People who have lost a hand at the forearm need a plain, dependable electric prosthetic hand. It is an adult hand that opens and closes on two muscle signals and keeps its grip without draining the battery. The wearer turns it at the wrist with the other hand, as far and as often as they like, and it stays where it is put. A carer must be able to pull it open when the power is gone. The full grip may land on one finger tip without damage.

The prosthetist fits a soft inner hand and a glove, which keep off rain but not damp. The forearm socket holds the battery, its switch and the electrodes.

The maker is a small precision firm with turning, milling, sheet and gear work. Its suppliers cast, forge, mould, print, extrude, sinter, heat-treat, coat and build electronics.

| Item | Target or limit |
|---|---|
| Volume | 600 a year |
| Works cost | about 600 euros |
| Mass, without glove and battery | 300 g |
| Length closed, with wrist thread | 160 mm at most |
| Width; height closed | 70 mm; 80 mm at most |
| Opening between thumb and index pads | 80 mm at least |
| Full closing, empty | 1.2 s at most |
| Grip at the tips, at any opening | 40 N at least |
| Load held at the finger tips, no current, wrist not turning | 2 kg |
| Pull on the finger tips that opens it without power | 150 N at most |
| Forearm socket | M12 x 1.5 thread |
| Inner hand's rim | round neck, 24 mm, 4 mm wide |
| Supply and signals | 7.4 V; two inputs, 0 to 4.5 V |

---

## What 40 N at the tips asks of one drive

The cost and mass aims allow one motor. A second drive would repeat the motor, its gear and its brake.

With the thumb fixed, the fingers would have to swing about 70 degrees for an 80 mm opening, and would stand high above the back of the hand in the glove. So thumb and fingers both move, 44 and 45 degrees. Their pads lie 48 mm from the thumb's pivot and 72 mm from the knuckle. Open, the pad centres are 98 mm apart. Less half of each tip, 4.5 and 5 mm, that leaves 89 mm.

The fingers turn 0.86 to 1.16 times as fast as the thumb. At the worst place, about half open, the grip's line passes the two pivots at 47 and 70 mm, and 40 N needs 40 x (47 + 1.07 x 70 mm) = 4.9 N m at the thumb. Closing in 1.2 s needs 37 degrees a second.

## Where the motor lies

Motor, gear and brake make a cartridge 50 mm long. Lengthwise, there are only 41.5 mm between the knuckle's boss and the wrist's face. The hand would grow by 8.5 mm, and by about 10 mm more for a bevel pair, which uses up the 160 mm. Bevel gears also have to be shimmed. Across the hand, the cartridge fits the 70 mm width, all gear axes are parallel and every gear is a spur gear.

The driven sector could sit on the fingers, but the knuckle is only 18 mm from the motor's axis, and a sector there would swing into the motor tube. On the thumb, a sector of 24.2 mm radius clears the tube by 9.3 mm. A steel coupler, 36.2 mm between its eyes, takes the motion on to the fingers.

## From 15,000 rpm to a slow thumb

I choose a coreless motor of 17 x 24 mm, 4.7 mN m per ampere. Three planetary stages of 5 to 1, a 24/60 pair and an 11/68 pair give 125 x 2.5 x 6.18 = 1,932 to 1. Cut off at 1.1 A, the motor gives 5.2 mN m. At an assumed 60 % efficiency that is 6 N m at the thumb, and 6 / 0.122 m = 49 N at the worst place. Unloaded, the thumb turns at 46 degrees a second.

The motor is rated for 4 mN m, so it may reach cut-off only briefly. The brake must then hold the grip.

The planetary gear is built into the motor's tube, so its last carrier can work the brake directly. At a start it passes 0.82 N m. Its planet pins sit at 4.59 mm radius, so they share 179 N. Suns and planets are therefore case-hardened.

## Holding a grip with no current

A self-locking worm wastes at least half its input. Even with no other loss, 5.2 mN m x 1,932 / 2 = 5.0 N m, which is 41 N at the worst place, and friction in the other gears takes that below 40. A two-way roller lock costs far less torque. Four 3 mm rollers lie between a cam and a hardened ring, and two of them wedge when the fingers push back. The driver's prongs push them free when the motor turns.

The wedge is 7.5 degrees and steepens to about 9 under load, so it holds from a friction of tan 4.5 = 0.08. This takes ramps ground to 0.005 mm, graded rollers and the right grease. Freeing a full grip should take about 0.46 N m. The board limits each start to 2 A, which gives 0.82 N m.

## Letting go without power

A lock that never yields would trap the wearer and pass every blow to the teeth. So the 60-tooth wheel is clamped on its shaft between two keyed discs. A disc spring gives 570 N on two rings of 11.3 mm radius. With a friction of 0.1, 570 x 2 x 0.0113 x 0.1 = 1.3 N m. The nut is adjusted on a torque gauge.

Slip means 1.3 x 6.18 = 8 N m at the thumb, or 129 N on the tip of the closed index or middle finger and 96 N when they are open. A screwdriver slot in the shaft's end also winds the hand open. At slip, the 11-tooth pinion pushes with 1.3 N m / 3.85 mm = 338 N. The bearing behind it takes about 270 of its static 490 N.

## Fingers from plate, two of them on a spring-steel strip

The fingers have no middle joints, which saves parts and mass. Index and middle finger are 5 mm plates of 7075 aluminium on a 6 mm steel axle. Laser cutting needs no dies at 600 hands a year. The ring and little finger hang from a 2.5 mm bent strip. The whole drive on the ring finger is 106 N at 56 mm, and 5.9 N m on 10.3 mm³ gives 575 MPa. Soft steel would yield, so the C45 strip is bent soft and then spring-tempered to 1,300 MPa.

The thumb's stem leans 8 degrees, so its 16 mm pad lies midway between index and middle finger and meets both.

## A wrist that turns without end

Endless turning rules out a looped cable, so four leads pass a 2 A slip ring in the bored spindle. The spindle is turned from 7075, as brass would add 18 g, and hard-anodised because it runs in an aluminium collar. Behind its M12 thread it is 9.7 mm thick with a 6.5 mm bore; 150 N on the finger tips, 135 mm away, bend it there with about 280 of its 500 MPa. The relief's notch and the pull of the tightened thread come on top, and have still to be worked out. A disc spring presses two acetal washers on the collar with 660 N. With a friction of 0.2 at 8.55 mm radius they hold 2.3 N m. Two kilograms on the open little finger, 45 mm from the wrist's axis, turn it with 0.9 N m. A side screw stiffens or locks the joint.

## Frame, board and leads

The chassis and gear case are milled from 7075, the cover from 6061. Their seats and dowel holes need machining whatever the blank, so a casting would save little at this volume. All seats in the chassis that face the gears are cut in one set-up. Only the rubber tips need moulds.

The board, 30.5 x 20.5 mm, lies in a bay behind the gears. Its circuit, still to be drawn, has to drive the motor, sense the stall and carry a resettable fuse. The motor's leads run in an open slot of its tube. The supply leads have a loop of slack, so the wrist can be drawn off.

## Building and mending it

Bushes, thumb post and dowels are pressed into the chassis, then the lock and its tube. Fingers and coupler follow, then the hub shaft and thumb, which slides down its post into mesh. The clutch is built and set in the open. The planetary stages and the motor drop into the tube from behind, and the case and cover close the gears. Wrist, board and lid come last.

All three ball bearings are pressed on their shafts and slide in their seats, so the cover lifts off by hand. The motor draws out to the rear once the bay is open, its leads are freed and its end cap is off.

## Check against the brief

- Volume: not shown. 600 a year are 50 a month, for which the machining hours have to be added up; the special tools are hobs, broaches, jigs and rubber moulds.
- Cost: not costed; parts and hours must be priced before release. One motor, rigid laser-cut fingers and spur gears serve it.
- Mass: missed. The estimate is 325 g, 161 g of it in the palm with its motor; will the buyer accept the 25 g over the limit?
- Size: met; 142 mm long, 61 mm wide, 69 mm high.
- Opening: met, 89 mm.
- Closing: to be tested. 44 degrees at the unloaded speed take 0.96 s, and the start adds about 0.1 s.
- Grip: to be tested. At the assumed 60 % efficiency it is 49 N at the worst place.
- 2 kg without current: clutch and wrist hold it by calculation, 96 N against 20, and 2.3 N m against 0.9. The lock's friction is to be tested.
- Opening without power: missed on the ring and little finger, otherwise to be tested. It takes 129 N on the index or middle finger, or 140 N with some 8 % lost in the last gear pair, before friction in the joints; the ring finger alone would need 141 / 0.92 = 153 N and the little finger 200 N even without that loss, both over the limit. For the ring finger, the clutch has to be set below 1.3 x 150 / 153 = 1.27 N m, less what the joints take. For the little finger, a weaker clutch is no way out: it would have to slip below 1.3 x 150 / 200 x 0.92 = 0.90 N m, while 40 N of grip needs 4.9 / 6.18 / 0.92 = 0.86, and no friction clutch keeps between the two. So the hand's instructions, still to be written, must tell the carer to pull on the index and middle finger, and the prosthetist must show it at the fitting; the buyer must still accept that.
- Full grip on one finger: to be tested. The strip's 575 of 1,300 MPa, or 770 when the clutch slips, leave out the notch of its rivet holes and repeated grips; its fatigue strength has to be calculated first.
- Socket thread and 24 mm neck (4.5 mm wide): met.
- Supply and signals: missed so far. Four leads carry them, but the model has only a bare board with its plugs. The circuit has still to be worked out: bridge, current limits, regulator and the two inputs, with 3.5 mm of height under the lid.
- Damp: not shown. Gears, lock and clutch are mostly bare or merely blackened steel under grease, and rust could make the clutch stick. Protection for the steel and the board has to be chosen, then tried in damp air.

The trade-offs are mine. Rigid fingers don't wrap round an object. There is no position sensor, so the wearer watches the hand. After a cut-off the hand starts only the other way, so a grip can't be tightened without opening first. The mechanism relies on the glove against dirt.

The hand can't be released until the pull that opens it is proved, because a carer depends on it, the board's circuit is drawn, cost, strip, spindle and damp protection are settled, and the buyer has accepted the mass and the little finger's pull.

design.py (build123d, millimetres) builds the pieces and their assembly, and ends with product, the parts list, where each made piece names the folder of its shop programs. Its other words: bodies: what moves as one, the first standing still; joins: how the copies of a body hold; joints: a tree, each at 0 in the pose drawn; holds_by: the pair that keeps a setting, or hand, or load; stops: copies that meet at the end of a range; loops: pins that close a linkage; couples: gears, screws, belts and cables; cables: drawn only; order: each copy with the way it comes from, and how far; show: about six seconds of the product at work; stands: false if it is held, hung or bolted down; mounted: what a wall, door or bench holds; planet: wheels on a carrier; yearly: how many are made in a year; spec: the ratings, loads, sizes and flows of such a product; drives: what moves each axis; tools: tool points with their payload. Part 1 of 3:

FILE: design.py
"""Electric prosthetic hand: one transverse motor, three planetary stages, roller lock, two spur stages, slip clutch, four-bar digits, passive wrist.

x runs from the fingers to the wrist, y from the thumb side to the little finger, z out of the back of the hand.
Places are (x, z) from the hub shaft; depths y count from the outer face of the side cover.
Inner hand, cosmetic glove and forearm socket are separate articles that the prosthetist fits; the inner hand's rim lies in the barrel's neck.
"""
from math import acos, asin, atan2, cos, degrees, dist, pi, radians, sin, tan

from build123d import *


def polar(r, angle, about=(0, 0)):
    return (about[0] + r * cos(radians(angle)), about[1] + r * sin(radians(angle)))


# ---------------------------------------------------------------- fits
PRESS, BEARING_FIT, BOND, RUN, LEAD_IN = 0.04, 0.006, 0.025, 0.03, 0.3
PIN_PRESS, STEEL_PRESS, THUMB_PRESS, RUBBER_PRESS, SLIP = 0.02, 0.015, 0.03, 0.2, 0.01
BUSH_SHRINK = 0.02  # a bush is reamed over size by what its bore closes when it is pressed in
TAP_DRILL = {2: 1.6, 2.5: 2.05, 3: 2.5, 4: 3.3, 5: 4.2, 6: 5.0}

# ---------------------------------------------------------------- gears and axes
HUB_HEIGHT = 37.4
FAST_MODULE, PINION_TEETH, WHEEL_TEETH = 0.5, 24, 60
SLOW_MODULE, SHAFT_TEETH, SECTOR_TEETH, SLOW_SHIFT = 0.7, 11, 68, 0.4
PLANET_MODULE, SUN_TEETH, PLANET_TEETH, SUN_SHIFT, STAGES, PLANETS = 0.3, 12, 18, 0.3, 3, 3
RING_TEETH = SUN_TEETH + 2 * PLANET_TEETH
STAGE_RATIO = 1 + RING_TEETH / SUN_TEETH
BACKLASH, FINE_BACKLASH = 0.04, 0.02
THUMB_BEARING = 213
HUB = (0, 0)
MOTOR = (0, FAST_MODULE * (PINION_TEETH + WHEEL_TEETH) / 2)
THUMB = polar(SLOW_MODULE * (SHAFT_TEETH + SECTOR_TEETH) / 2, THUMB_BEARING)
KNUCKLE = (-17.5, 24)
WRIST_Y, WRIST_Z = 22, 7.5

# ---------------------------------------------------------------- four-bar
FINGER_CRANK, THUMB_CRANK = (13.5, 211), (13, 5)  # radius and angle, closed
FINGER_PIN, THUMB_PIN = polar(*FINGER_CRANK, KNUCKLE), polar(*THUMB_CRANK, THUMB)
COUPLER_L, COUPLER_T, COUPLER_W, COUPLER_BOW, COUPLER_EYE = dist(FINGER_PIN, THUMB_PIN), 2.5, 5, 1.8, 2
FINGER_SWING = 45


def heading(a, b):
    return degrees(atan2(b[1] - a[1], b[0] - a[0]))


def thumb_swing(finger_angle):
    """How far the thumb has opened when the fingers have opened by finger_angle."""
    pin = polar(FINGER_CRANK[0], FINGER_CRANK[1] - finger_angle, KNUCKLE)
    span, crank = dist(pin, THUMB), THUMB_CRANK[0]
    return heading(THUMB, pin) - degrees(acos((span**2 + crank**2 - COUPLER_L**2) / (2 * span * crank))) - THUMB_CRANK[1]


THUMB_SWING = thumb_swing(FINGER_SWING)

# ---------------------------------------------------------------- cover, gear case and chassis
COVER_T, CASE_T, PLATE_T, BAY_T, LID_T = 4, 6, 10, 10, 0.8
PLATE_Y = COVER_T + CASE_T
BACK_Y = PLATE_Y + PLATE_T
LID_Y = BACK_Y + BAY_T
SIDE_GAP, COVER_EDGE = 0.2, 0.4
# All three bearings are pressed on their shafts and slide in H7 seats, so no press goes through the balls and the cover lifts off by hand.
# At the clutch's slip the rear bearing takes 270 N of its static 490, the hub's front bearing 180 of 225.
HUB_BEARING, PINION_BEARING = (4, 9, 4), (3, 10, 4)  # F684ZZ and F623ZZ: bore, outside, width
REAR_BEARING, HUB_FLANGE_D, PINION_FLANGE_D, BEARING_FLANGE_T, END_PLAY = (4, 13, 5), 10.3, 11.5, 1, 0.1  # 624ZZ
HUB_BEARING_Y = -1  # it stands proud of the cover, and leaves the clutch nut its travel
HUB_COLLAR_Y = HUB_BEARING_Y + HUB_BEARING[2]
LONG_SCREWS, SHORT_SCREW = [(-11.7, 17.3), (13.6, 13.3), (10.2, -14.9)], (-21.2, -4.4)
COVER_SCREW, COVER_HOLE, COVER_SINK, COVER_SINK_DEEP, COVER_THREAD = 2.5, 2.7, 5.3, 1.8, 5
DOWELS, DOWEL_D, DOWEL_L, DOWEL_Y, COVER_DOWEL_DEEP, PLATE_DOWEL_DEEP = [(15, 21.5), (17.9, -3)], 2, 12, 2, 2.5, 4.5
CASE_DOWEL_HOLE = DOWEL_D + RUN  # the dowels are tight in the chassis only; the gear case slips over them
STOP_PIN, PIN_D, PIN_L = (-18.6, 0.5), 3, 10
CROWN_R, WHEEL_ROOM_R, LOCK_ROOM_R = 10.8, 15.9, 9.6
CASE_BACK = [(-6.5, -19, 4), (*LONG_SCREWS[2], 3.6), (14.2, -1.5, 6.8), (14.5, 19, 6.8), (*MOTOR, CROWN_R)]
SECTOR_T, SECTOR_ROOM_R, PINION_ROOM_R, COUPLER_ROOM_R = 4, 25, 7.2, 18.9
SECTOR_Y = PLATE_Y + SIDE_GAP
COUPLER_Y = SECTOR_Y + SECTOR_T + SIDE_GAP
FLOOR_Y = COUPLER_Y + COUPLER_T + SIDE_GAP
LUG_Y = SECTOR_Y + SECTOR_T + 0.6  # the thumb's lug, the floor under the sector and the rear bearing's face
THUMB_LUG_R, KNUCKLE_LUG_R, END_X, END_STEP = 4.6, 6, 30, 4
END_CORNERS = [(END_X - 9, -12, 4), (END_X - 3, -3.5, 3), (END_X - 3, 18.5, 3)]
ANVIL_HOLE = 7.5  # behind the rear bearing: a press backs the hub shaft through it, or drives it out
PLATE_POCKETS = [[(12, 6, 3.5), (*HUB, -8.5), (6, -10.2, 2.7), (12, -8, 3.5)], [(-11.3, 12.5, 2.2), (-11.3, 10.5, 2.2), (-7.3, 8.7, 2.2), (-4.5, 9.3, 1.8)],
                 [(17.7, 10, 1.8), (18, 17.5, 1.7)], [(4.5, 9.3, 1.8), (5.9, 8.5, 1.8), (8.3, 12.2, 1.8)]]
CASE_WINDOWS = [[(17.7, 5.8, 1.7), (18.1, 13, 1.6), (16.3, 8.6, 1.9)], [(-7.5, -17.6, 1.7), (-6.6, -19.4, 2), (-2.5, -18.9, 1.6)]]
COVER_POCKET = [(17.2, 2.2, 2.4), (17.3, 8, 2.4), (*LONG_SCREWS[1], -3.7), (9.7, 24, 2.6), (*MOTOR, -7.2), (-11.5, 11, 2.4), (*HUB, 15.2),
                (-6.5, -19, 2.4), (4, -16.3, 2.4), (*LONG_SCREWS[2], -3.7), (13.4, -9.3, 2.4), (*DOWELS[1], -2.6)]
COVER_BOSS_D, COVER_POCKET_DEEP = 13, 3
COVER_SEATS = (HUB, HUB_BEARING[1], COVER_BOSS_D + 2, HUB_BEARING_Y), (MOTOR, PINION_BEARING[1], PINION_FLANGE_D + 0.2, 0)  # place, seat, room for the flange, bearing's face

# ---------------------------------------------------------------- electronics bay
BAY_MID, BAY_SIZE, BAY_R, BAY_FLOOR_Y = (7.25, -3.25), (31.5, 21.5), 3, 19
BEARING_BOSS_R, BEARING_BOSS_Y = 8, 21.2
WELL_MID, WELL_SIZE = (18, 10), (10, 19.5)  # takes the supply lead's slack
BOARD_SIZE, BOARD_R, BOARD_T, BOARD_Y = (30.5, 20.5), 2.6, 1, 25.5
BOARD_HOLES, POST_D = [(-12.25, -7.25), (12.25, 7.25)], 5  # from the board's middle, seen from the lid
POSTS = [(BAY_MID[0] + x, BAY_MID[1] - y) for x, y in BOARD_HOLES]
SUPPLY_PLUG, MOTOR_PLUG, PLUG_PITCH, PLUG_DEEP, PLUG_H = (10.4, -6.4), (-6, -1), 1.2, 4.5, 1.6
LID_SCREWS = [(-10.7, 8), (26.5, 18), (26.5, -3.5)]
SMALL_SCREW, SMALL_HOLE, LID_THREAD, POST_THREAD = 2, 2.2, 5, 3.7
LEAD_NOTCH, LEAD_BUSH_BORE, LEAD_BUSH_L = 3.5, 1.8, 2  # the motor's leads are laid into a notch under the lid
LEAD_Y, BAY_TOP = LID_Y - LEAD_NOTCH / 2, BAY_MID[1] + BAY_SIZE[1] / 2

# ---------------------------------------------------------------- motor cartridge
TUBE_Y, TUBE_D, TUBE_SEAT_D, TUBE_BORE, TUBE_END_Y, TUBE_END_D = 10.2, 20, 18.6, 17.1, 53, 19
MOTOR_D, MOTOR_L, MOTOR_EDGE, MOTOR_SHAFT_D, PILOT_D, PILOT_L = 17, 24, 0.5, 1.5, 6, 1  # a coreless motor of size 1724
FACE_SCREW, FACE_SCREW_L, FACE_SCREW_HEAD, FACE_SCREW_R, FACE_SCREW_HOLE, FACE_THREAD = 1.6, 4, 3, 5, 1.7, 3
CAP_Y, CAP_L, CAP_D, CAP_R, CAP_WALL = 48, 10, 22.4, 2.5, 1
PAD = 6, 2.5  # stuck in the cap, it holds the motor against the ring gear; with the cap off, the motor draws out with its plate
CAP_SCREW_AT, CAP_SCREW_ANGLE, CAP_SCREW_L, CAP_SCREW_HOLE = 2.6, 45, 2.5, 2.1  # set flush, it pegs the cap to the tube and clears the motor
LEAD_SLOT_W, LEAD_SLOT_Y = 2.5, LEAD_Y - 1  # the motor slides in with its leads and plug; they lie sunk in this slot, under silicone

# ---------------------------------------------------------------- roller lock
# Filled with a freewheel grease without solid additives, friction 0.10 to 0.13. The wedge steepens to 9 degrees under the clutch's 0.52 N m and holds from 0.08.
# Freeing it takes 0.46 N m after a full grip and 0.63 at the clutch's slip; the motor starts either way with 0.82, besides its run-up of 15 degrees.
RING_D, RING_BORE, LOCK_Y, ROLLER_D, ROLLER_L, ROLLER_ANGLE, WEDGE_ANGLE = 17, 13, 8.5, 3, 4, 33, 7.5
RING_SHRINK = 0.015  # the bore is ground over size by what the two presses close it at the rollers
ROLLER_PATH = (RING_BORE - ROLLER_D) / 2
# The ramps are ground to 0.005, and the rollers picked from their 2 micron grades to sit at the wedge angle.
RAMP_ANGLE, RAMP_AT = ROLLER_ANGLE - WEDGE_ANGLE, ROLLER_PATH * cos(radians(WEDGE_ANGLE)) - ROLLER_D / 2
CAM_SIZE, CAM_Y, CAM_L, CAM_EDGE = (6.5, 5.8), 8.2, 4.1, 0.2
CAM_JOURNAL, CAM_JOURNAL_L = 3, 2.8  # it runs in the driver, with the play that lets the cam centre itself between the rollers
PINION_Y, PINION_COLLAR_D = 4.4, 4.6
# The driver is the last planet carrier too. It runs in the lock ring, and its flange lies between that ring and a lip in the tube.
DRIVER_T, DRIVER_Y, DRIVER_FLANGE, PRONG_D, PRONG_L, PRONG_GAP, RELEASE_GAP = 3, 12.35, (15, 0.8), 12.7, 3.8, 0.4, 0.35
DRIVER_JOURNAL = 12.93  # it runs in the ring's rear end, which the presses close most, and out of round
LOCK_END_Y, LIP_BORE, LIP_T = 13.6, 13.5, 0.6
LIP_Y = LOCK_END_Y + DRIVER_FLANGE[1] + 2 * END_PLAY
SPRING_D, SPRING_WIRE, SPRING_COILS, SPRING_FREE = 2.8, 0.2, 3, 3.8  # it fills the room between the cam's nose and the ring, and can't slip aside
SPRING_L, SPRING_AT = 2 * ROLLER_PATH * sin(radians(ROLLER_ANGLE)) - ROLLER_D, (CAM_SIZE[0] + SPRING_D) / 2 + 0.1

# ---------------------------------------------------------------- planetary gear
# Three like stages of 5 to 1 run in one ring gear, in the lock's grease; the carriers float on their planets. Stage 0 lies at the lock.
# At 0.82 N m, with one planet taking 40 %, a tooth there bears 40 N: 170 MPa at its root, 1,020 between the case-hardened sun and planet, 510 on the tempered ring.
# A pin bears 72 N and 140 MPa; the planet slides on it with 12 MPa.
PLANET_T, PLANET_GAP, PLANET_PIN, PLANET_BORE, PIN_HOLE_DEEP, TOOTH_EDGE = 3, 0.05, (2, 4.8), 2.07, 2.1, 0.2
PLANET_CARRIER_D, PLANET_CARRIER_T, SUN_L, SPLINE_ROOM = 13.6, 2, 4.8, 0.03
PLANET_PATH = PLANET_MODULE * ((SUN_TEETH + PLANET_TEETH) / 2 + SUN_SHIFT)
PLANET_AT = [polar(PLANET_PATH, k * 360 / PLANETS) for k in range(PLANETS)]
STAGE_Y = [DRIVER_Y + DRIVER_T + k * (PLANET_T + 2 * PLANET_GAP + PLANET_CARRIER_T) for k in range(STAGES)]  # the carriers' rear faces
RING_GEAR_Y, RING_GEAR_BORE = LIP_Y + LIP_T, 14.1  # its tips are shortened to clear the planets' roots
SHIM, MOTOR_PLATE_T = (5, 13.8, 0.3), 2  # bore, outside, thickness; it covers the motor's screws
SHIM_Y = STAGE_Y[-1] + PLANET_T + 2 * PLANET_GAP
MOTOR_Y = SHIM_Y + SHIM[2] + MOTOR_PLATE_T

# ---------------------------------------------------------------- hub shaft and slip clutch
CLUTCH_D, CLUTCH_PITCH, CLUTCH_FLATS, HUB_COLLAR_D = 6, 0.5, 4.4, 5.2
CLUTCH_NUT_Y, CLUTCH_NUT_T, CLUTCH_NUT_AF, CLUTCH_NUT_PILOT = 3.9, 1, 14, (12.1, 0.8)
# DIN 2093 B25, 1.6 high when free, gives 570 N as drawn on two greased rings of 11.3 mm radius. After running in, the nut is set on a torque gauge to slip at 1.3 N m; the motor grips with 1.05.
# The nut has 0.8 mm of room outward and 0.5 inward. From 0.2 out to 0.25 in, the spring gives 220 to 890 N: enough for a friction of 0.07 to 0.2, be it 25 % strong or 7.5 % weak.
CLUTCH_SPRING = 25, 12.2, 0.9, 1.3  # outside, bore, thickness, fitted height
FRICTION_D, FRICTION_T, BACKING_D, BACKING_T, DISC_HOLES = 25.4, 1, 24.4, 1.5, (6, 7, 4.5)  # holes: count, radius, size
WHEEL_T, WHEEL_WEB, WHEEL_RECESS_D, WHEEL_LAND = 3.5, 0.8, 26.4, (20, BACKING_D, 0.2)  # land: bore, outside, height
FRICTION_Y = CLUTCH_NUT_Y + CLUTCH_NUT_T + CLUTCH_SPRING[3]
WHEEL_BACK_Y = FRICTION_Y + FRICTION_T + WHEEL_WEB
BACKING_Y = WHEEL_BACK_Y + WHEEL_LAND[2]
SHAFT_TEETH_Y, SHAFT_TEETH_L, SHAFT_END_Y = BACKING_Y + BACKING_T, 4.7, LUG_Y + REAR_BEARING[2]
RELEASE_SLOT_DEEP = 1.5  # without power, a screwdriver in the shaft's end slips the clutch and winds the hand open; so do 130 N on the finger tips
SECTOR_FROM, SECTOR_TO, SECTOR_HUB_R = -18.5, 39.7, 5

# ---------------------------------------------------------------- fingers
FINGER_T, FINGER_ROOT_R, FINGER_EDGE_R, SMALL_EDGE_R = 5, 5.7, 1.5, 1
INDEX_Y, MIDDLE_Y, RING_Y, LITTLE_Y = 4.2, 20.8, 33.5, 50
TENON_W, TENON_L = 5.2, 11.5
FINGER_TIP, RING_TIP, LITTLE_TIP = ((-55.5, -36.8), 255), ((-49.8, -19.5), 247), ((-31.8, -6.8), 223)  # cap's mouth and heading
TIP_CAP_L, TIP_CAP_MOUTH, TIP_CAP_D, TIP_CAP_BELLY, GLUE_GAP = 13.5, 8.4, 9, 7.5, 0.03
# The axle runs at its full size deep into the carrier, where the first bracket screw goes into it. The crank pin's two nuts clamp both fingers and the carrier.
# At the clutch's slip, 200 N on the little finger bend the axle with 310 MPa of its 750, and press its seat with 22.
KNUCKLE_D, KNUCKLE_HEAD = 6, (9.5, 2.5)
KNUCKLE_SEAT, KNUCKLE_SEAT_DEEP, CENTRE_HOLE = 14, 15, 2.5
BUSH_D, BUSH_L, BUSH_FLANGE_D, BUSH_FLANGE_T = 8, 4.5, 10, 0.65
CRANK_D, CRANK_JOURNAL, CRANK_NUT, CRANK_PROUD, CRANK_THREAD_L = 4, 6.5, (7, 3.2), 0.6, 4.7
CRANK_COLLAR_D, CRANK_FLATS, CRANK_ROOT_R = 8.5, 7, 0.3  # the flats hold the pin while its nuts are tightened
SLOT_W, SLOT_DEEP = 1, 1
CARRIER_Y = MIDDLE_Y + FINGER_T
CARRIER_END_Y, CARRIER_R, CARRIER_ARM_T, CARRIER_EYE_R, CARRIER_FLAT, FLAT_ANGLE = 58.5, 5.5, 3.5, 4, 3.8, 45
# The bracket is bent soft and spring-tempered, 1,300 MPa. The whole drive on the ring finger gives 580 MPa in its tongue and 1.9 kN in the screw behind it;
# the clutch slips at 770 MPa and 2.5 kN, and the tongue would bear 2.2 N m at the clutch.
BRACKET_T, BRACKET_BEND_R, FLANGE_FROM, FLANGE_TO = 2.5, 4, -4.6, 3.8
BRACKET_SCREWS_Y, BRACKET_SCREW, BRACKET_HOLE = (36, 44.25, 52.5), 3, 3.2
TONGUE_W, TONGUE_TIP_W, TONGUE_SLOPE, RIVETS_AT, RIVET_D, RIVET_HOLE, BAR_DEEP = 12, 9, 8, (3.3, 15.3), 2, 2.1, 5
BEND = polar(FLANGE_FROM, FLAT_ANGLE, polar(CARRIER_FLAT + BRACKET_T, FLAT_ANGLE + 90, KNUCKLE))
UNDER_TONGUE = [(-2.6, -BAR_DEEP / 2, BAR_DEEP / 2), (-21.1, 2.5, -2.5)]  # a small finger's rear end, and the step beyond the tongue
TONGUE = polar(-BRACKET_T, TONGUE_SLOPE + 90, BEND)

# ---------------------------------------------------------------- thumb
THUMB_AXLE_D, THUMB_HEAD, THUMB_BUSH_D = 5, (7, 1), 7  # a post, pressed through the lug up to its head
THUMB_SCREW, THUMB_SCREW_L, THUMB_THREAD_L = 3, 8, 7
CUP_D, CUP_H, CUP_R, CUP_BORE, CUP_SINK_D = 11.6, 2.3, 1.2, 3.4, 7.2
ROOT_R, ROOT_T, ROOT_STEP, ROOT_FRONT, ROOT_BACK, ROOT_DOWEL, ROOT_BOSS_R = 5.8, 10, -5.5, -9.5, -1.5, (7.5, -22), 3
# The stem leans toward the middle finger, so that the thumb's broad pad closes on index and middle finger together.
STEM_SLOPE, STEM_SPLAY, STEM_DROP, STEM_SEAT, STEM_D, STEM_L, STEM_IN = 16, 8, 9.5, (-8.7, 4.5), 6, 22, 7
STEM_NUT = 10, 3  # the collar is two thin nuts: one is jammed on the root, the other on the thumb's end
END_W, END_EDGE_R, END_L, END_BEND, END_BEND_R, END_NOSE, END_THREAD = 9, 4, 18, 35, 10, 4.5, 10.5
THUMB_CAP_MOUTH, THUMB_CAP_PAD, THUMB_CAP_BELLY = (12, 9.2), (16, 10), 15  # across and thick
END_TENON_W = 5.6
END_TENON_L = THUMB_CAP_BELLY + END_TENON_W / 2  # the core runs on under the pad
THUMB_PIN_D, THUMB_PIN_L = 6.5, 6.5

# ---------------------------------------------------------------- wrist
NECK_D, NECK_L, BARREL_D, BARREL_L, BARREL_FLOOR, BARREL_BORE = 24, 4.5, 28, 12, 2.5, 20.4
BARREL_PILOT_D, BARREL_PILOT_L, CABLE_HOLE = 9, 1.5, 7  # the supply plug passes this hole
BARREL_SCREW, BARREL_HOLE, BARREL_SCREW_R, BARREL_THREAD = 3, 3.2, 7.1, 6.5
COLLAR_X = END_X + BARREL_L
SPIGOT_D, SPIGOT_L, SPIGOT_SCREW_AT, SPIGOT_SCREW_ANGLE = 24.4, 6, 3.6, 20
COLLAR_SIZE, COLLAR_R, COLLAR_MID, COLLAR_L, COLLAR_RECESS, COLLAR_EDGE = (30, 34), 12, (-1.5, -4.3), 6, 0.8, 0.8
COLLAR_POCKET, COLLAR_POCKET_DEEP = [(-11.8, -9, 3), (-4.5, -11, 8.6), (1.5, -11, 8.6), (9.2, -10.8, 2.6), (0, 0, -11.4)], 4.5
JOURNAL_D, THRUST_D, THRUST_T, KEYED_T = 14, 20, 1, 1
WRIST_SPRING = 20, 10.2, 0.8, 1  # outside, bore, thickness, fitted height
SPINDLE_THREAD, SPINDLE_PITCH, SPINDLE_FLATS, SPINDLE_NUT, SPINDLE_BORE = 10, 1, 9, (13, 5), 6.5  # a 13 mm socket enters the collar
KEYED_X = COLLAR_X + COLLAR_RECESS - THRUST_T - KEYED_T
SPINDLE_X = KEYED_X - WRIST_SPRING[3] - SPINDLE_NUT[1]
JOURNAL_X = KEYED_X + KEYED_T + 0.4
HEX_X, HEX_L, HEX_AF, HEX_D = COLLAR_X + COLLAR_L + THRUST_T, 4.5, 21, 24
STUD_D, STUD_PITCH, STUD_L, STUD_RELIEF = 12, 1.5, 8, (9.7, 2.5)  # M12 x 1.5, the usual stud of a forearm socket
STUD_END_X = HEX_X + HEX_L + STUD_L
LOCK_SCREW, LOCK_SCREW_L, LOCK_ANGLE, SHOE_D, SHOE_L = 4, 8, 180, 3.2, 4.5
LOCK_THREAD_R = JOURNAL_D / 2 + SHOE_L - 1.2
SLIP_RING_L, ROTOR_D, SOCKET_L, SOCKET_FLANGE = 12, 3, 9, (8.5, 1)
CSK_D, THUMB_CSK_D = 4.5, 6.7  # heads of ISO 10642 M2 and M3


# ================================================================ sketches that several pieces use
def belt(*circles):
    """The outline of a belt laid anticlockwise round circles (x, y, r); a negative r is a hollow."""
    runs = []
    for (x, y, r), (u, v, s) in zip(circles, circles[1:] + circles[:1]):
        way = heading((x, y), (u, v)) - degrees(asin((s - r) / dist((x, y), (u, v))))
        runs.append((polar(r, way - 90, (x, y)), polar(s, way - 90, (u, v)), way))
    with BuildSketch(mode=Mode.PRIVATE) as outline:
        with BuildLine():
            for (start, end, way), (onward, _, _) in zip(runs, runs[1:] + runs[:1]):
                Line(start, end)
                TangentArc(end, onward, tangent=polar(1, way))
        make_face()
    return outline.sketch


def half_section(*corners):
    """A turned piece's half section in the XZ plane, from corners (diameter, z) or (diameter, z, chamfer)."""
    points = []
    for before, here, after in zip(corners[-1:] + corners[:-1], corners, corners[1:] + corners[:1]):
        at = Vector(here[0] / 2, here[1])
        points += [at + (Vector(c[0] / 2, c[1]) - at).normalized() * here[2] for c in (before, after)] if len(here) > 2 else [at]
    with BuildSketch(Plane.XZ, mode=Mode.PRIVATE) as section:
        with BuildLine():
            Polyline(*points, close=True)
        make_face()
    return section.sketch


def tip_d(module, teeth, shift=0.0):
    return module * (teeth + 2 + 2 * shift)


def root_d(module, teeth, shift=0.0):
    return module * (teeth - 2.5 + 2 * shift)


def gear(module, teeth, shift=0.0, backlash=BACKLASH, ends=None):
    """An involute spur gear of 20 degrees, with a tooth on +X. ends: root and tip diameter, if not the usual ones."""
    pitch, angle = module * teeth / 2, radians(20)
    base, (root, tip) = pitch * cos(angle), (d / 2 for d in ends or (root_d(module, teeth, shift), tip_d(module, teeth, shift)))
    involute = lambda r: tan(acos(base / r)) - acos(base / r)
    thick = module * (pi / 2 + 2 * shift * tan(angle)) - backlash
    half = lambda r: degrees(thick / (2 * pitch) + involute(pitch) - involute(max(r, base)))
    radii = [root + (tip - root) * k / 4 for k in range(5)]
    with BuildLine(mode=Mode.PRIVATE) as tooth:
        Spline([polar(r, -half(r)) for r in radii])
        ThreePointArc(polar(tip, -half(tip)), (tip, 0), polar(tip, half(tip)))
        Spline([polar(r, half(r)) for r in radii[::-1]])
        ThreePointArc(polar(root, half(root)), polar(root, 180 / teeth), polar(root, 360 / teeth - half(root)))
    return Sketch([Face(Wire([edge.rotate(Axis.Z, k * 360 / teeth) for k in range(teeth) for edge in tooth.edges()]))])


def two_flats(d, across):
    with BuildSketch(mode=Mode.PRIVATE) as outline:
        Circle(d / 2)
        Rectangle(across, d, mode=Mode.INTERSECT)
    return outline.sketch


def one_flat(d, flat):
    with BuildSketch(mode=Mode.PRIVATE) as outline:
        Circle(d / 2)
        with Locations((flat - d, 0)):
            Rectangle(2 * d, 2 * d, mode=Mode.INTERSECT)
    return outline.sketch


def on_top(z, *places):
    return [Pos(x, y, z) for x, y in places]


def on_back(z, *places):
    return [Pos(x, y, z) * Rot(180, 0, 0) for x, y in places]


def radial(r, z, *angles):
    return [Rot(0, 0, a) * Pos(r, 0, z) * Rot(0, 90, 0) for a in angles]


def rims(part, *heights):
    return [e for z in heights for e in part.edges().filter_by_position(Axis.Z, z - 0.001, z + 0.001) if e.bounding_box().size.Z < 0.001]


def drill_deep(d, thread):
    """A blind thread's core hole runs on for the tap's lead."""
    return thread + 2.5 * (d - TAP_DRILL[d])


def tapped(d, thread):
    """The room of a blind tapped hole whose mouth is at the origin, down along -z."""
    core, deep = TAP_DRILL[d], drill_deep(d, thread)
    with BuildPart(mode=Mode.PRIVATE) as room:
        revolve(half_section((0, 0), (0, -deep - 0.3 * core), (core, -deep), (core, -thread), (d, -thread), (d, 0)), Axis.Z)
    return room.part


def seat(d, deep=None):
    """A bore with its lead-in, at the current locations."""
    CounterSinkHole(d / 2, d / 2 + LEAD_IN, deep, 90)


# ================================================================ palm
def cover_outline():
    return belt(*CASE_BACK, (*KNUCKLE, -5.3), (*LONG_SCREWS[0], 3.5), (*SHORT_SCREW, 3.5), (-28, -6.5, -3), (*THUMB, CUP_D / 2), (-14, -28, -7))


def cover_pocket():
    with BuildSketch(mode=Mode.PRIVATE) as pocket:
        add(belt(*COVER_POCKET))
        Circle(COVER_BOSS_D / 2, mode=Mode.SUBTRACT)
    return pocket.sketch


def flange_deep(y):
    """How far the cover is sunk from inside for a bearing whose outer face lies at y."""
    return BEARING_FLANGE_T + END_PLAY - y


def make_side_cover():
    with BuildPart() as cover:
        extrude(cover_outline(), COVER_T)
        chamfer(rims(cover, COVER_T), COVER_EDGE)
        extrude(cover_pocket(), COVER_POCKET_DEEP, dir=(0, 0, 1), mode=Mode.SUBTRACT)
        with Locations(on_top(COVER_T, *LONG_SCREWS, SHORT_SCREW)):
            CounterBoreHole(COVER_HOLE / 2, COVER_SINK / 2, COVER_SINK_DEEP)
        for at, d, room, y in COVER_SEATS:
            with Locations(on_back(0, at)):
                Hole(room / 2, flange_deep(y))
            with Locations(on_back(flange_deep(y), at)):
                seat(d)
        with Locations(on_back(0, THUMB)):
            seat(THUMB_AXLE_D)
        with Locations(on_back(0, *DOWELS)):
            seat(DOWEL_D + SLIP, COVER_DOWEL_DEEP)
    return cover.part


def case_outline():
    boss_open = polar(ROOT_DOWEL[0], ROOT_DOWEL[1] + THUMB_SWING, THUMB)
    return belt(*CASE_BACK, (*KNUCKLE, -FINGER_ROOT_R - 0.4), (*LONG_SCREWS[0], 2.7), (*SHORT_SCREW, 3.5), (*boss_open, -ROOT_BOSS_R - 0.3))


def gear_room():
    return belt((*HUB, WHEEL_ROOM_R), (10, 15, -2), (*MOTOR, LOCK_ROOM_R), (-10, 15, -2))


def make_gear_case():
    with BuildPart() as case:
        extrude(case_outline(), CASE_T)
        extrude(gear_room(), CASE_T, mode=Mode.SUBTRACT)
        for window in CASE_WINDOWS:
            extrude(belt(*window), CASE_T, mode=Mode.SUBTRACT)
        with Locations(on_top(CASE_T, *LONG_SCREWS)):
            Hole(COVER_HOLE / 2)
        with Locations(on_top(CASE_T, SHORT_SCREW)):
            Hole(COVER_SCREW / 2)
        with Locations(on_back(0, *DOWELS)):
            seat(CASE_DOWEL_HOLE)
        with Locations(on_back(0, STOP_PIN)):
            seat(PIN_D - PIN_PRESS)
    return case.part


def plate_outline(*end):
    """end: the circles that close it toward the wrist."""
    return belt((-6, -16, 4), (*LONG_SCREWS[2], 3.6), *end, CASE_BACK[3], (*MOTOR, CROWN_R), (-11.5, 33.5, -5),
                (*KNUCKLE, KNUCKLE_LUG_R), (-20, 12, -5), (-21.5, -3.5, -7), (*THUMB, THUMB_LUG_R))


def bay_outline():
    return belt((-7.5, -13, 3), *END_CORNERS, (15, 18.5, 3), (*MOTOR, -TUBE_D / 2 - 0.6), (*LID_SCREWS[0], 2.8))


def sector_room():
    with BuildSketch(mode=Mode.PRIVATE) as room:
        with Locations(THUMB):
            Circle(SECTOR_ROOM_R)
        Circle(PINION_ROOM_R)
    return room.sketch


def coupler_room():
    return belt((*THUMB, COUPLER_ROOM_R), (-23, 9, 7.5))


def lead_notch():
    with BuildSketch(mode=Mode.PRIVATE) as notch:
        with Locations((0, BAY_TOP + 1.5)):
            SlotCenterToCenter(5, LEAD_NOTCH, rotation=90)
    return notch.sketch


def bay_room():
    with BuildSketch(mode=Mode.PRIVATE) as room:
        with Locations(BAY_MID):
            RectangleRounded(*BAY_SIZE, BAY_R)
        with Locations(WELL_MID):
            RectangleRounded(*WELL_SIZE, BAY_R)
    return room.sketch


def bearing_boss():
    """Carries the hub's rear bearing, and runs into the bay's corner."""
    with BuildSketch(mode=Mode.PRIVATE) as boss:
        with Locations((BEARING_BOSS_R, -BEARING_BOSS_R)):
            RectangleRounded(30, 30, BEARING_BOSS_R, align=(Align.MAX, Align.MIN))
    return boss.sketch


def post_pads():
    """The board's two seats, which fill corners of the bay."""
    with BuildSketch(mode=Mode.PRIVATE) as pads:
        for (x, z), way in zip(POSTS, (-1, 1)):
            with Locations((x + way * POST_D / 2, z - way * POST_D / 2)):
                RectangleRounded(2 * POST_D, 2 * POST_D, POST_D / 2)
    return pads.sketch


def make_chassis():
    """z = 0 is the face under the gear case; the piece lies below it."""
    level = lambda y: PLATE_Y - y
    at_level = lambda y, sketch: Pos(0, 0, level(y)) * sketch
    with BuildPart() as chassis:
        extrude(plate_outline(CASE_BACK[2]), -END_STEP)
        extrude(at_level(PLATE_Y + END_STEP, plate_outline(*END_CORNERS)), END_STEP - PLATE_T)
        extrude(at_level(BACK_Y, bay_outline()), -BAY_T)
        extrude(sector_room(), level(LUG_Y), mode=Mode.SUBTRACT)
        extrude(coupler_room(), level(FLOOR_Y), mode=Mode.SUBTRACT)
        with BuildSketch(Plane.XY.offset(level(FLOOR_Y))):
            with Locations(THUMB):
                Circle(THUMB_LUG_R)
        extrude(amount=FLOOR_Y - LUG_Y)
        extrude(at_level(LID_Y, lead_notch()), LEAD_NOTCH, mode=Mode.SUBTRACT)
        extrude(at_level(LID_Y, bay_room()), LID_Y - BOARD_Y, mode=Mode.SUBTRACT)
        extrude(at_level(BOARD_Y, bay_room() - post_pads()), BOARD_Y - BEARING_BOSS_Y, mode=Mode.SUBTRACT)
        extrude(at_level(BEARING_BOSS_Y, bay_room() - post_pads() - bearing_boss()), BEARING_BOSS_Y - BAY_FLOOR_Y, mode=Mode.SUBTRACT)
        for pocket in PLATE_POCKETS:
            extrude(belt(*pocket), level(FLOOR_Y), mode=Mode.SUBTRACT)
        for at, d in ((MOTOR, TUBE_SEAT_D), (KNUCKLE, BUSH_D)):
            with Locations(on_top(0, at) + on_back(-PLATE_T, at)):
                seat(d, PLATE_T)
        with Locations(on_top(level(LUG_Y), HUB)):
            Hole(REAR_BEARING[1] / 2, REAR_BEARING[2])
            Hole(ANVIL_HOLE / 2)
            Cone(REAR_BEARING[1] / 2, REAR_BEARING[1] / 2 + LEAD_IN, LEAD_IN, align=DOWN, mode=Mode.SUBTRACT)
        with Locations(on_back(-PLATE_T, THUMB)):
            seat(THUMB_AXLE_D)
        with Locations(on_top(0, *DOWELS)):
            seat(DOWEL_D, PLATE_DOWEL_DEEP)  # an m6 pin in H7, shut in between two blind holes
        with Locations(on_top(0, *LONG_SCREWS)):
            add(tapped(COVER_SCREW, COVER_THREAD), mode=Mode.SUBTRACT)
        for y, places, deep in ((LID_Y, LID_SCREWS, LID_THREAD), (BOARD_Y, POSTS, POST_THREAD)):
            with Locations(on_back(level(y), *places)):
                add(tapped(SMALL_SCREW, deep), mode=Mode.SUBTRACT)
        with Locations(Pos(END_X, WRIST_Z, level(WRIST_Y)) * Rot(0, 90, 0)):
            Cylinder(BARREL_PILOT_D / 2, 2 * (BARREL_PILOT_L + 0.3), mode=Mode.SUBTRACT)
            Cylinder(CABLE_HOLE / 2, 2 * (END_X - WELL_MID[0] - 2), mode=Mode.SUBTRACT)
            with PolarLocations(BARREL_SCREW_R, 4, 45):
                add(tapped(BARREL_SCREW, BARREL_THREAD), mode=Mode.SUBTRACT)
    return chassis.part


def make_bay_lid():
    with BuildPart() as lid:
        extrude(bay_outline(), LID_T)
        with Locations(on_top(LID_T, *LID_SCREWS)):
            Hole(SMALL_HOLE / 2)
    return lid.part


def make_control_board():
    with BuildPart() as board:
        with BuildSketch():
            RectangleRounded(*BOARD_SIZE, BOARD_R)
            with Locations(BOARD_HOLES):
                Circle(SMALL_HOLE / 2, mode=Mode.SUBTRACT)
        extrude(amount=BOARD_T)
    return board.part


# ================================================================ motor cartridge and roller lock
def motor_tube_section():
    seat_d, end_d, groove = TUBE_SEAT_D + PRESS, TUBE_END_D - RUN, DRIVER_FLANGE[0] + 2 * SIDE_GAP
    lock, lip, gears, motor, shoulder, cap, end = (y - TUBE_Y for y in (LOCK_END_Y, LIP_Y, RING_GEAR_Y, MOTOR_Y - 1, BACK_Y, CAP_Y, TUBE_END_Y))
    return half_section((RING_D, 0, LEAD_IN), (seat_d, 0, LEAD_IN), (seat_d, shoulder), (TUBE_D, shoulder), (TUBE_D, cap), (end_d, cap), (end_d, end, LEAD_IN), (TUBE_BORE, end, LEAD_IN),
                        (TUBE_BORE, motor), (RING_D, motor - LEAD_IN), (RING_D, gears), (LIP_BORE, gears), (LIP_BORE, lip), (groove, lip), (groove, lock), (RING_D, lock))


CAP_SCREW_SEAT = radial(TUBE_END_D / 2, CAP_Y + CAP_SCREW_AT - TUBE_Y, CAP_SCREW_ANGLE)[0]


def make_motor_tube():
    with BuildPart() as tube:
        revolve(motor_tube_section(), Axis.Z)
        with Locations(CAP_SCREW_SEAT):
            Cylinder(CAP_SCREW_HOLE / 2, 3, mode=Mode.SUBTRACT)
        with BuildSketch(Plane.XZ):
            with Locations((0, TUBE_END_Y - TUBE_Y)):
                SlotOverall(2 * (TUBE_END_Y - LEAD_SLOT_Y), LEAD_SLOT_W, rotation=90)
        extrude(amount=-TUBE_D, mode=Mode.SUBTRACT)
    return tube.part


def make_motor_cap():
    inside = CAP_L - CAP_WALL
    with BuildPart() as cap:
        revolve(half_section((TUBE_END_D, 0, LEAD_IN), (CAP_D, 0, 0.5), (CAP_D, CAP_L), (0, CAP_L), (0, inside), (TUBE_END_D, inside)), Axis.Z)
        fillet(rims(cap, CAP_L), CAP_R)
        with Locations(radial(CAP_D / 2, CAP_SCREW_AT, CAP_SCREW_ANGLE)):
            Cylinder(SMALL_SCREW / 2, 6, mode=Mode.SUBTRACT)
    return cap.part


def make_lock_ring():
    d, bore, length = RING_D + PRESS, RING_BORE + RING_SHRINK, LOCK_END_Y - LOCK_Y
    with BuildPart() as ring:
        revolve(half_section((bore, 0), (d, 0), (d, length, LEAD_IN), (bore, length, CAM_EDGE)), Axis.Z)
    return ring.part


def cam_outline(ramp=RAMP_AT):
    """Four ramps, each of which closes on the ring at the wedge angle and runs on past its widest place."""
    normal = radians(RAMP_ANGLE)
    x, y = CAM_SIZE[0] / 2, CAM_SIZE[1] / 2
    quarter = [(x, (ramp - x * cos(normal)) / sin(normal)), ((ramp - y * sin(normal)) / cos(normal), y)]
    half = quarter + [(-u, v) for u, v in quarter[::-1]]
    with BuildSketch(mode=Mode.PRIVATE) as cam:
        Polygon(*half, *[(-u, -v) for u, v in half], align=None)
    return cam.sketch


def lock_pinion_section():
    journal, tip, end = PINION_BEARING[0] + BEARING_FIT, tip_d(FAST_MODULE, PINION_TEETH), CAM_Y + CAM_L
    round_cam, rear = 8, CAM_JOURNAL - RUN
    return half_section((0, 0), (journal, 0, LEAD_IN), (journal, COVER_T), (PINION_COLLAR_D, COVER_T), (PINION_COLLAR_D, PINION_Y), (tip, PINION_Y), (tip, CAM_Y),
                        (round_cam, CAM_Y), (round_cam, end), (rear, end, CAM_EDGE), (rear, end + CAM_JOURNAL_L, LEAD_IN), (0, end + CAM_JOURNAL_L))


def make_lock_pinion():
    with BuildPart() as pinion:
        revolve(lock_pinion_section(), Axis.Z)
        with BuildSketch(Plane.XY.offset(PINION_Y)):
            Circle(RING_D)
            add(gear(FAST_MODULE, PINION_TEETH), mode=Mode.SUBTRACT)
        extrude(amount=CAM_Y - PINION_Y, mode=Mode.SUBTRACT)
        with BuildSketch(Plane.XY.offset(CAM_Y)):
            Circle(RING_D)
            add(cam_outline(), mode=Mode.SUBTRACT)
        extrude(amount=CAM_L, mode=Mode.SUBTRACT)
        chamfer([e for e in rims(pinion, CAM_Y + CAM_L) if e.geom_type == GeomType.LINE], CAM_EDGE)
    return pinion.part


def prong_outline():
    """The prongs meet the rollers after 4 degrees, and the cam after 11.5, when the rollers lie free at the wedge's widest place."""
    with BuildSketch(mode=Mode.PRIVATE) as prongs:
        Circle(PRONG_D / 2)
        Rectangle(RING_D, CAM_SIZE[1] + 2 * PRONG_GAP, mode=Mode.SUBTRACT)
        for way in (1, -1):
            Rectangle(RING_D, ROLLER_D + 2 * RELEASE_GAP, rotation=way * ROLLER_ANGLE, mode=Mode.SUBTRACT)
    return prongs.sketch


DRIVER_FLANGE_Z = STAGE_Y[0] - LIP_Y + END_PLAY


def driver_section():
    """z = 0 is the face that carries the planets."""
    journal, (d, thick), top = DRIVER_JOURNAL, DRIVER_FLANGE, DRIVER_T + PRONG_L
    return half_section((CAM_JOURNAL, 0), (journal, 0), (journal, DRIVER_FLANGE_Z), (d, DRIVER_FLANGE_Z), (d, DRIVER_FLANGE_Z + thick), (journal, DRIVER_FLANGE_Z + thick),
                        (journal, DRIVER_T), (PRONG_D, DRIVER_T), (PRONG_D, top), (CAM_JOURNAL, top))


def make_lock_driver():
    with BuildPart() as driver:
        revolve(driver_section(), Axis.Z)
        with BuildSketch(Plane.XY.offset(DRIVER_T)):
            Circle(RING_D / 2)
            add(prong_outline(), mode=Mode.SUBTRACT)
        extrude(amount=PRONG_L, mode=Mode.SUBTRACT)
        with Locations(on_top(DRIVER_T, HUB)):
            CounterSinkHole(CAM_JOURNAL / 2, CAM_JOURNAL / 2 + LEAD_IN, DRIVER_T, 90)
        with Locations(on_back(0, *PLANET_AT)):
            seat(PLANET_PIN[0] - PIN_PRESS, PIN_HOLE_DEEP)
    return driver.part


def make_lock_spring():
    return washer(SPRING_D - 2 * SPRING_WIRE, SPRING_D, SPRING_L)


# ================================================================ planetary gear
def ring_teeth():
    """The room inside the ring gear, with a gap between two teeth on +X."""
    return gear(PLANET_MODULE, RING_TEETH, SUN_SHIFT, -FINE_BACKLASH, (RING_GEAR_BORE, tip_d(PLANET_MODULE, RING_TEETH, SUN_SHIFT + 0.25)))


def ring_gear_section():
    d, length = RING_D + PRESS, MOTOR_Y - RING_GEAR_Y
    return half_section((RING_GEAR_BORE, 0), (d, 0, LEAD_IN), (d, length), (RING_GEAR_BORE, length, LEAD_IN))


def make_ring_gear():
    with BuildPart() as ring:
        revolve(ring_gear_section(), Axis.Z)
        extrude(ring_teeth(), MOTOR_Y - RING_GEAR_Y, dir=(0, 0, 1), mode=Mode.SUBTRACT)
    return ring.part


def planet_section():
    tip = tip_d(PLANET_MODULE, PLANET_TEETH)
    return half_section((PLANET_BORE, 0), (tip, 0), (tip, PLANET_T, TOOTH_EDGE), (PLANET_BORE, PLANET_T, TOOTH_EDGE))


def make_planet():
    """It goes in with its chamfered end first."""
    with BuildPart() as planet:
        revolve(planet_section(), Axis.Z)
        with BuildSketch():
            Circle(RING_D / 2)
            add(gear(PLANET_MODULE, PLANET_TEETH, backlash=FINE_BACKLASH), mode=Mode.SUBTRACT)
        extrude(amount=PLANET_T, mode=Mode.SUBTRACT)
    return planet.part


def sun_teeth():
    return gear(PLANET_MODULE, SUN_TEETH, SUN_SHIFT, FINE_BACKLASH)


def sun_section():
    tip = tip_d(PLANET_MODULE, SUN_TEETH, SUN_SHIFT)
    return half_section((0, 0), (tip, 0, TOOTH_EDGE), (tip, SUN_L, TOOTH_EDGE), (0, SUN_L))


def make_sun():
    with BuildPart() as sun:
        revolve(sun_section(), Axis.Z)
        with BuildSketch():
            Circle(RING_D / 2)
            add(sun_teeth(), mode=Mode.SUBTRACT)
        extrude(amount=SUN_L, mode=Mode.SUBTRACT)
    return sun.part


SUN_TURN = 180 / SUN_TEETH  # a gap faces each pin
SPLINE_ENDS = root_d(PLANET_MODULE, SUN_TEETH, SUN_SHIFT) + 2 * SPLINE_ROOM, tip_d(PLANET_MODULE, SUN_TEETH, SUN_SHIFT) - PIN_PRESS


def sun_spline():
    """The sun's own teeth are its spline: tight on tips and flanks, clear at the root."""
    return Rot(0, 0, SUN_TURN) * gear(PLANET_MODULE, SUN_TEETH, SUN_SHIFT, FINE_BACKLASH + PIN_PRESS, SPLINE_ENDS)


def make_planet_carrier():
    """z = 0 is the face that carries the planets; the next stage's sun stands out of the other."""
    with BuildPart() as carrier:
        Cylinder(PLANET_CARRIER_D / 2, PLANET_CARRIER_T, align=UP)
        extrude(sun_spline(), PLANET_CARRIER_T, dir=(0, 0, 1), mode=Mode.SUBTRACT)
        with Locations(on_back(0, *PLANET_AT)):
            seat(PLANET_PIN[0] - PIN_PRESS)
    return carrier.part


def make_gear_shim():
    return washer(*SHIM)


FACE_SCREWS = [(x, 0) for x in (FACE_SCREW_R, -FACE_SCREW_R)]


def make_motor_plate():
    """It slides into the ring gear's teeth, which centre the motor and take its torque."""
    with BuildPart() as plate:
        extrude(gear(PLANET_MODULE, RING_TEETH, SUN_SHIFT, FINE_BACKLASH), MOTOR_PLATE_T, dir=(0, 0, 1))
        with Locations(on_back(0, HUB)):
            seat(PILOT_D)
        with Locations(on_top(MOTOR_PLATE_T, *FACE_SCREWS)):
            CounterSinkHole(FACE_SCREW_HOLE / 2, FACE_SCREW_HEAD / 2 + END_PLAY, None, 90)
    return plate.part


# ================================================================ hub shaft, clutch and sector
def hub_shaft_section():
    journal, tip, seat_d = HUB_BEARING[0] + BEARING_FIT, tip_d(SLOW_MODULE, SHAFT_TEETH, SLOW_SHIFT), CLUTCH_D - RUN
    teeth_end = SHAFT_TEETH_Y + SHAFT_TEETH_L
    return half_section((0, HUB_BEARING_Y), (journal, HUB_BEARING_Y, LEAD_IN), (journal, HUB_COLLAR_Y), (HUB_COLLAR_D, HUB_COLLAR_Y), (CLUTCH_D, HUB_COLLAR_Y + 0.4),
                        (CLUTCH_D, FRICTION_Y), (seat_d, FRICTION_Y), (seat_d, SHAFT_TEETH_Y), (tip, SHAFT_TEETH_Y), (tip, teeth_end), (HUB_COLLAR_D, teeth_end),
                        (HUB_COLLAR_D, LUG_Y), (journal, LUG_Y), (journal, SHAFT_END_Y, LEAD_IN), (0, SHAFT_END_Y))


def make_hub_shaft():
    with BuildPart() as shaft:
        revolve(hub_shaft_section(), Axis.Z)
        with BuildSketch(Plane.XY.offset(SHAFT_TEETH_Y)):
            Circle(2 * CLUTCH_D)
            add(gear(SLOW_MODULE, SHAFT_TEETH, SLOW_SHIFT), mode=Mode.SUBTRACT)
        extrude(amount=SHAFT_TEETH_L, mode=Mode.SUBTRACT)
        with BuildSketch():
            Circle(CLUTCH_D)
            Rectangle(CLUTCH_FLATS - RUN, 2 * CLUTCH_D, mode=Mode.SUBTRACT)
        extrude(amount=SHAFT_TEETH_Y, mode=Mode.SUBTRACT)
        with Locations((0, 0, HUB_BEARING_Y)):
            Box(CLUTCH_D, SLOT_W, RELEASE_SLOT_DEEP, align=UP, mode=Mode.SUBTRACT)
    return shaft.part

def make_clutch_wheel():
    """The land on its back keeps the backing disc's pressure at the rim."""
    bore, d, high = WHEEL_LAND
    with BuildPart() as wheel:
        extrude(gear(FAST_MODULE, WHEEL_TEETH), WHEEL_T)
        with Locations((0, 0, WHEEL_T)):
            CounterBoreHole(CLUTCH_D / 2, WHEEL_RECESS_D / 2, WHEEL_T - WHEEL_WEB)
        with BuildSketch():
            Circle(d / 2)
            Circle(bore / 2, mode=Mode.SUBTRACT)
        extrude(amount=-high)
    return wheel.part


def keyed_disc(d, bore, across, thick):
    with BuildPart() as disc:
        with BuildSketch():
            Circle(d / 2)
            add(two_flats(bore, across), mode=Mode.SUBTRACT)
        extrude(amount=thick)
    return disc.part


def clutch_disc(d, thick):
    count, r, hole = DISC_HOLES
    with BuildPart() as disc:
        add(keyed_disc(d, CLUTCH_D + 0.1, CLUTCH_FLATS + 0.1, thick))
        with PolarLocations(r, count):
            Hole(hole / 2)
    return disc.part


def make_friction_disc():
    return clutch_disc(FRICTION_D, FRICTION_T)


def make_backing_disc():
    """Hard strip, which carries the spring's force from the wheel's land to the ends of the pinion's teeth."""
    return clutch_disc(BACKING_D, BACKING_T)


def nut_outline(across):
    with BuildSketch(mode=Mode.PRIVATE) as hexagon:
        RegularPolygon(across / 2, 6, major_radius=False)
        fillet(hexagon.vertices(), 1)
    return hexagon.sketch


def make_clutch_nut():
    """Its pilot centres the disc spring."""
    with BuildPart() as ring:
        extrude(nut_outline(CLUTCH_NUT_AF), CLUTCH_NUT_T)
        Cylinder(CLUTCH_NUT_PILOT[0] / 2, CLUTCH_NUT_T + CLUTCH_NUT_PILOT[1], align=UP)
        Hole(CLUTCH_D / 2)
    return ring.part


SECTOR_HOLES = (HUB, THUMB_BUSH_D), (polar(*ROOT_DOWEL), PIN_D + BOND), (polar(*THUMB_CRANK), THUMB_PIN_D - STEEL_PRESS)
COUPLER_EYES = (0, CRANK_JOURNAL), (COUPLER_L, THUMB_PIN_D + RUN)


def sector_blank():
    """Hub, toothed rim, and a throat that meets the stop pin when the hand is open."""
    tip, throat_r = tip_d(SLOW_MODULE, SECTOR_TEETH, -SLOW_SHIFT) / 2, 2.5
    stop_angle = heading(THUMB, STOP_PIN) - THUMB_SWING
    throat = polar(throat_r - PIN_D / 2, stop_angle + 90, polar(dist(THUMB, STOP_PIN), stop_angle))
    with BuildSketch(mode=Mode.PRIVATE) as blank:
        add(belt((0, 0, SECTOR_HUB_R), (*polar(tip - 1, SECTOR_FROM + 2.4), 1), (*polar(1.3 * tip, 10), 1),
                 (*polar(tip + 1, SECTOR_TO - 2.4), 1), (*polar(20.5, SECTOR_TO - 2.8), 1), (*throat, -throat_r)))
        Circle(tip, mode=Mode.INTERSECT)
    return blank.sketch


def make_sector():
    with BuildPart() as sector:
        extrude(sector_blank() & gear(SLOW_MODULE, SECTOR_TEETH, -SLOW_SHIFT), SECTOR_T, dir=(0, 0, 1))
        for at, d in SECTOR_HOLES:
            with Locations(on_back(0, at)):
                seat(d)
    return sector.part


def coupler_outline():
    """From the finger's pin to the thumb's, bowed toward the hub."""
    bow_r = COUPLER_L**2 / (8 * COUPLER_BOW) + COUPLER_BOW / 2
    with BuildSketch(mode=Mode.PRIVATE) as bar:
        with BuildLine():
            arc = RadiusArc((0, 0), (COUPLER_L, 0), bow_r)
        SlotArc(arc, COUPLER_W)
        for x, d in ((0, CRANK_JOURNAL), (COUPLER_L, THUMB_PIN_D)):
            with Locations((x, 0)):
                Circle(d / 2 + COUPLER_EYE)
        fillet([v for v in bar.vertices() if 1 < v.X < COUPLER_L - 1 and abs(v.Y) > 1], 3)
    return bar.sketch


def make_coupler():
    with BuildPart() as coupler:
        extrude(coupler_outline(), COUPLER_T, dir=(0, 0, 1))
        for x, d in COUPLER_EYES:
            with Locations((x, 0, COUPLER_T)):
                seat(d)
    return coupler.part


# ================================================================ fingers
def finger_tip(mouth, way):
    return (*polar(TENON_L - TENON_W / 2, way, mouth), TENON_W / 2)


def finger_end(mouth, way, back_r, pad_r):
    """Belt circles for a finger's end: the last curve of its back, the parallel tenon in the cap, the first curve of its pad side."""
    start = polar(-0.5, way, mouth)
    return [(*polar(back_r - TENON_W / 2, way + 90, start), back_r), finger_tip(mouth, way), (*polar(pad_r + TENON_W / 2, way + 90, start), -pad_r)]


def finger_outline():
    return belt((0, 0, FINGER_ROOT_R), (-34.5, -13, 8), *finger_end(*FINGER_TIP, 20, 16), (-24, -32, -20), (-11.5, -8, 5.2))


def ring_outline():
    return belt(*UNDER_TONGUE, (-24.3, -1.5, 2.5), (-34.8, -6, 7), *finger_end(*RING_TIP, 18, 14), (-33.3, -BAR_DEEP - 4, -4))


def little_outline():
    return belt(*UNDER_TONGUE, (-25.5, -3, 4), finger_tip(*LITTLE_TIP), (-23.4, -BAR_DEEP - 4, -4))


def make_finger():
    with BuildPart() as finger:
        extrude(finger_outline(), FINGER_T)
        fillet(rims(finger, 0, FINGER_T), FINGER_EDGE_R)
        for at, d in ((HUB, KNUCKLE_D), (polar(*FINGER_CRANK), CRANK_D)):
            with Locations(on_top(FINGER_T, at) + on_back(0, at)):
                seat(d)
    return finger.part


def small_finger(outline):
    with BuildPart() as finger:
        extrude(outline, FINGER_T)
        fillet(rims(finger, 0, FINGER_T), SMALL_EDGE_R)
        with BuildSketch(Plane.XZ):
            with Locations([(-at, FINGER_T / 2) for at in RIVETS_AT]):
                Circle(RIVET_HOLE / 2)
        extrude(amount=BAR_DEEP, mode=Mode.SUBTRACT)
    return finger.part


def make_ring_finger():
    return small_finger(ring_outline())


def make_little_finger():
    return small_finger(little_outline())


def cap_section(length, mouth, d, belly):
    """A tip cap swells from its mouth to its belly and closes in a dome."""
    with BuildSketch(Plane.XZ, mode=Mode.PRIVATE) as section:
        with BuildLine():
            Polyline((0, length), (0, 0), (mouth / 2, 0))
            TangentArc((d / 2, belly), (mouth / 2, 0), tangent=(0, -1))
            EllipticalCenterArc((0, belly), d / 2, length - belly, start_angle=0, arc_size=90)
        make_face()
    return section.sketch


def tenon_room():
    with BuildPart(mode=Mode.PRIVATE) as room:
        with BuildSketch(Plane.XZ):
            SlotOverall(2 * (TENON_L + GLUE_GAP), TENON_W + 2 * GLUE_GAP, rotation=90)
        extrude(amount=FINGER_T / 2 + GLUE_GAP, both=True)
        fillet([e for f in room.faces().filter_by(Axis.Y) for e in f.edges()], SMALL_EDGE_R)
    return room.part


def make_finger_cap():
    with BuildPart() as cap:
        revolve(cap_section(TIP_CAP_L, TIP_CAP_MOUTH, TIP_CAP_D, TIP_CAP_BELLY), Axis.Z)
        add(tenon_room(), mode=Mode.SUBTRACT)
    return cap.part


CARRIER_SCREWS = [Rot(0, 0, FLAT_ANGLE) * Pos(0, CARRIER_FLAT, CARRIER_Y - y) * Rot(-90, 0, 0) for y in BRACKET_SCREWS_Y]


def carrier_bar():
    with BuildSketch(mode=Mode.PRIVATE) as bar:
        add(one_flat(2 * CARRIER_R, CARRIER_FLAT), rotation=FLAT_ANGLE + 90)
    return bar.sketch


def carrier_arm():
    return belt((0, 0, CARRIER_R), (*polar(*FINGER_CRANK), CARRIER_EYE_R))


def make_carrier():
    """z = 0 lies against the middle finger; the piece lies below it."""
    with BuildPart() as carrier:
        extrude(carrier_arm(), -CARRIER_ARM_T)
        extrude(carrier_bar(), CARRIER_Y - CARRIER_END_Y)
        with Locations((0, 0)):
            seat(KNUCKLE_D, KNUCKLE_SEAT_DEEP)
        with Locations(polar(*FINGER_CRANK)):
            seat(CRANK_D)
        with Locations(CARRIER_SCREWS[0]):
            Hole(BRACKET_HOLE / 2, CARRIER_FLAT)
        with Locations(CARRIER_SCREWS[1:]):
            Hole(BRACKET_SCREW / 2, 2 * CARRIER_R)
    return carrier.part


TONGUES_Y = (RING_Y + FINGER_T / 2, LITTLE_Y + FINGER_T / 2)
BRACKET_BEND = FLAT_ANGLE - TONGUE_SLOPE
BEND_SETBACK = BRACKET_BEND_R * tan(radians(BRACKET_BEND / 2))


def tongue_outline():
    """The tongues from the bend outward, with the bend's corner at x = 0."""
    with BuildSketch(mode=Mode.PRIVATE) as tongues:
        with Locations([(0, y) for y in TONGUES_Y]):
            SlotCenterToCenter(2 * RIVETS_AT[0], TONGUE_W)
            add(belt((-RIVETS_AT[0], 0, TONGUE_W / 2), (-RIVETS_AT[1], 0, TONGUE_TIP_W / 2)))
        with Locations([(-at, y) for at in RIVETS_AT for y in TONGUES_Y]):
            Circle(RIVET_HOLE / 2, mode=Mode.SUBTRACT)
        with Locations((-BEND_SETBACK, 0)):
            Rectangle(100, 200, align=(Align.MAX, Align.CENTER), mode=Mode.INTERSECT)
    return tongues.sketch
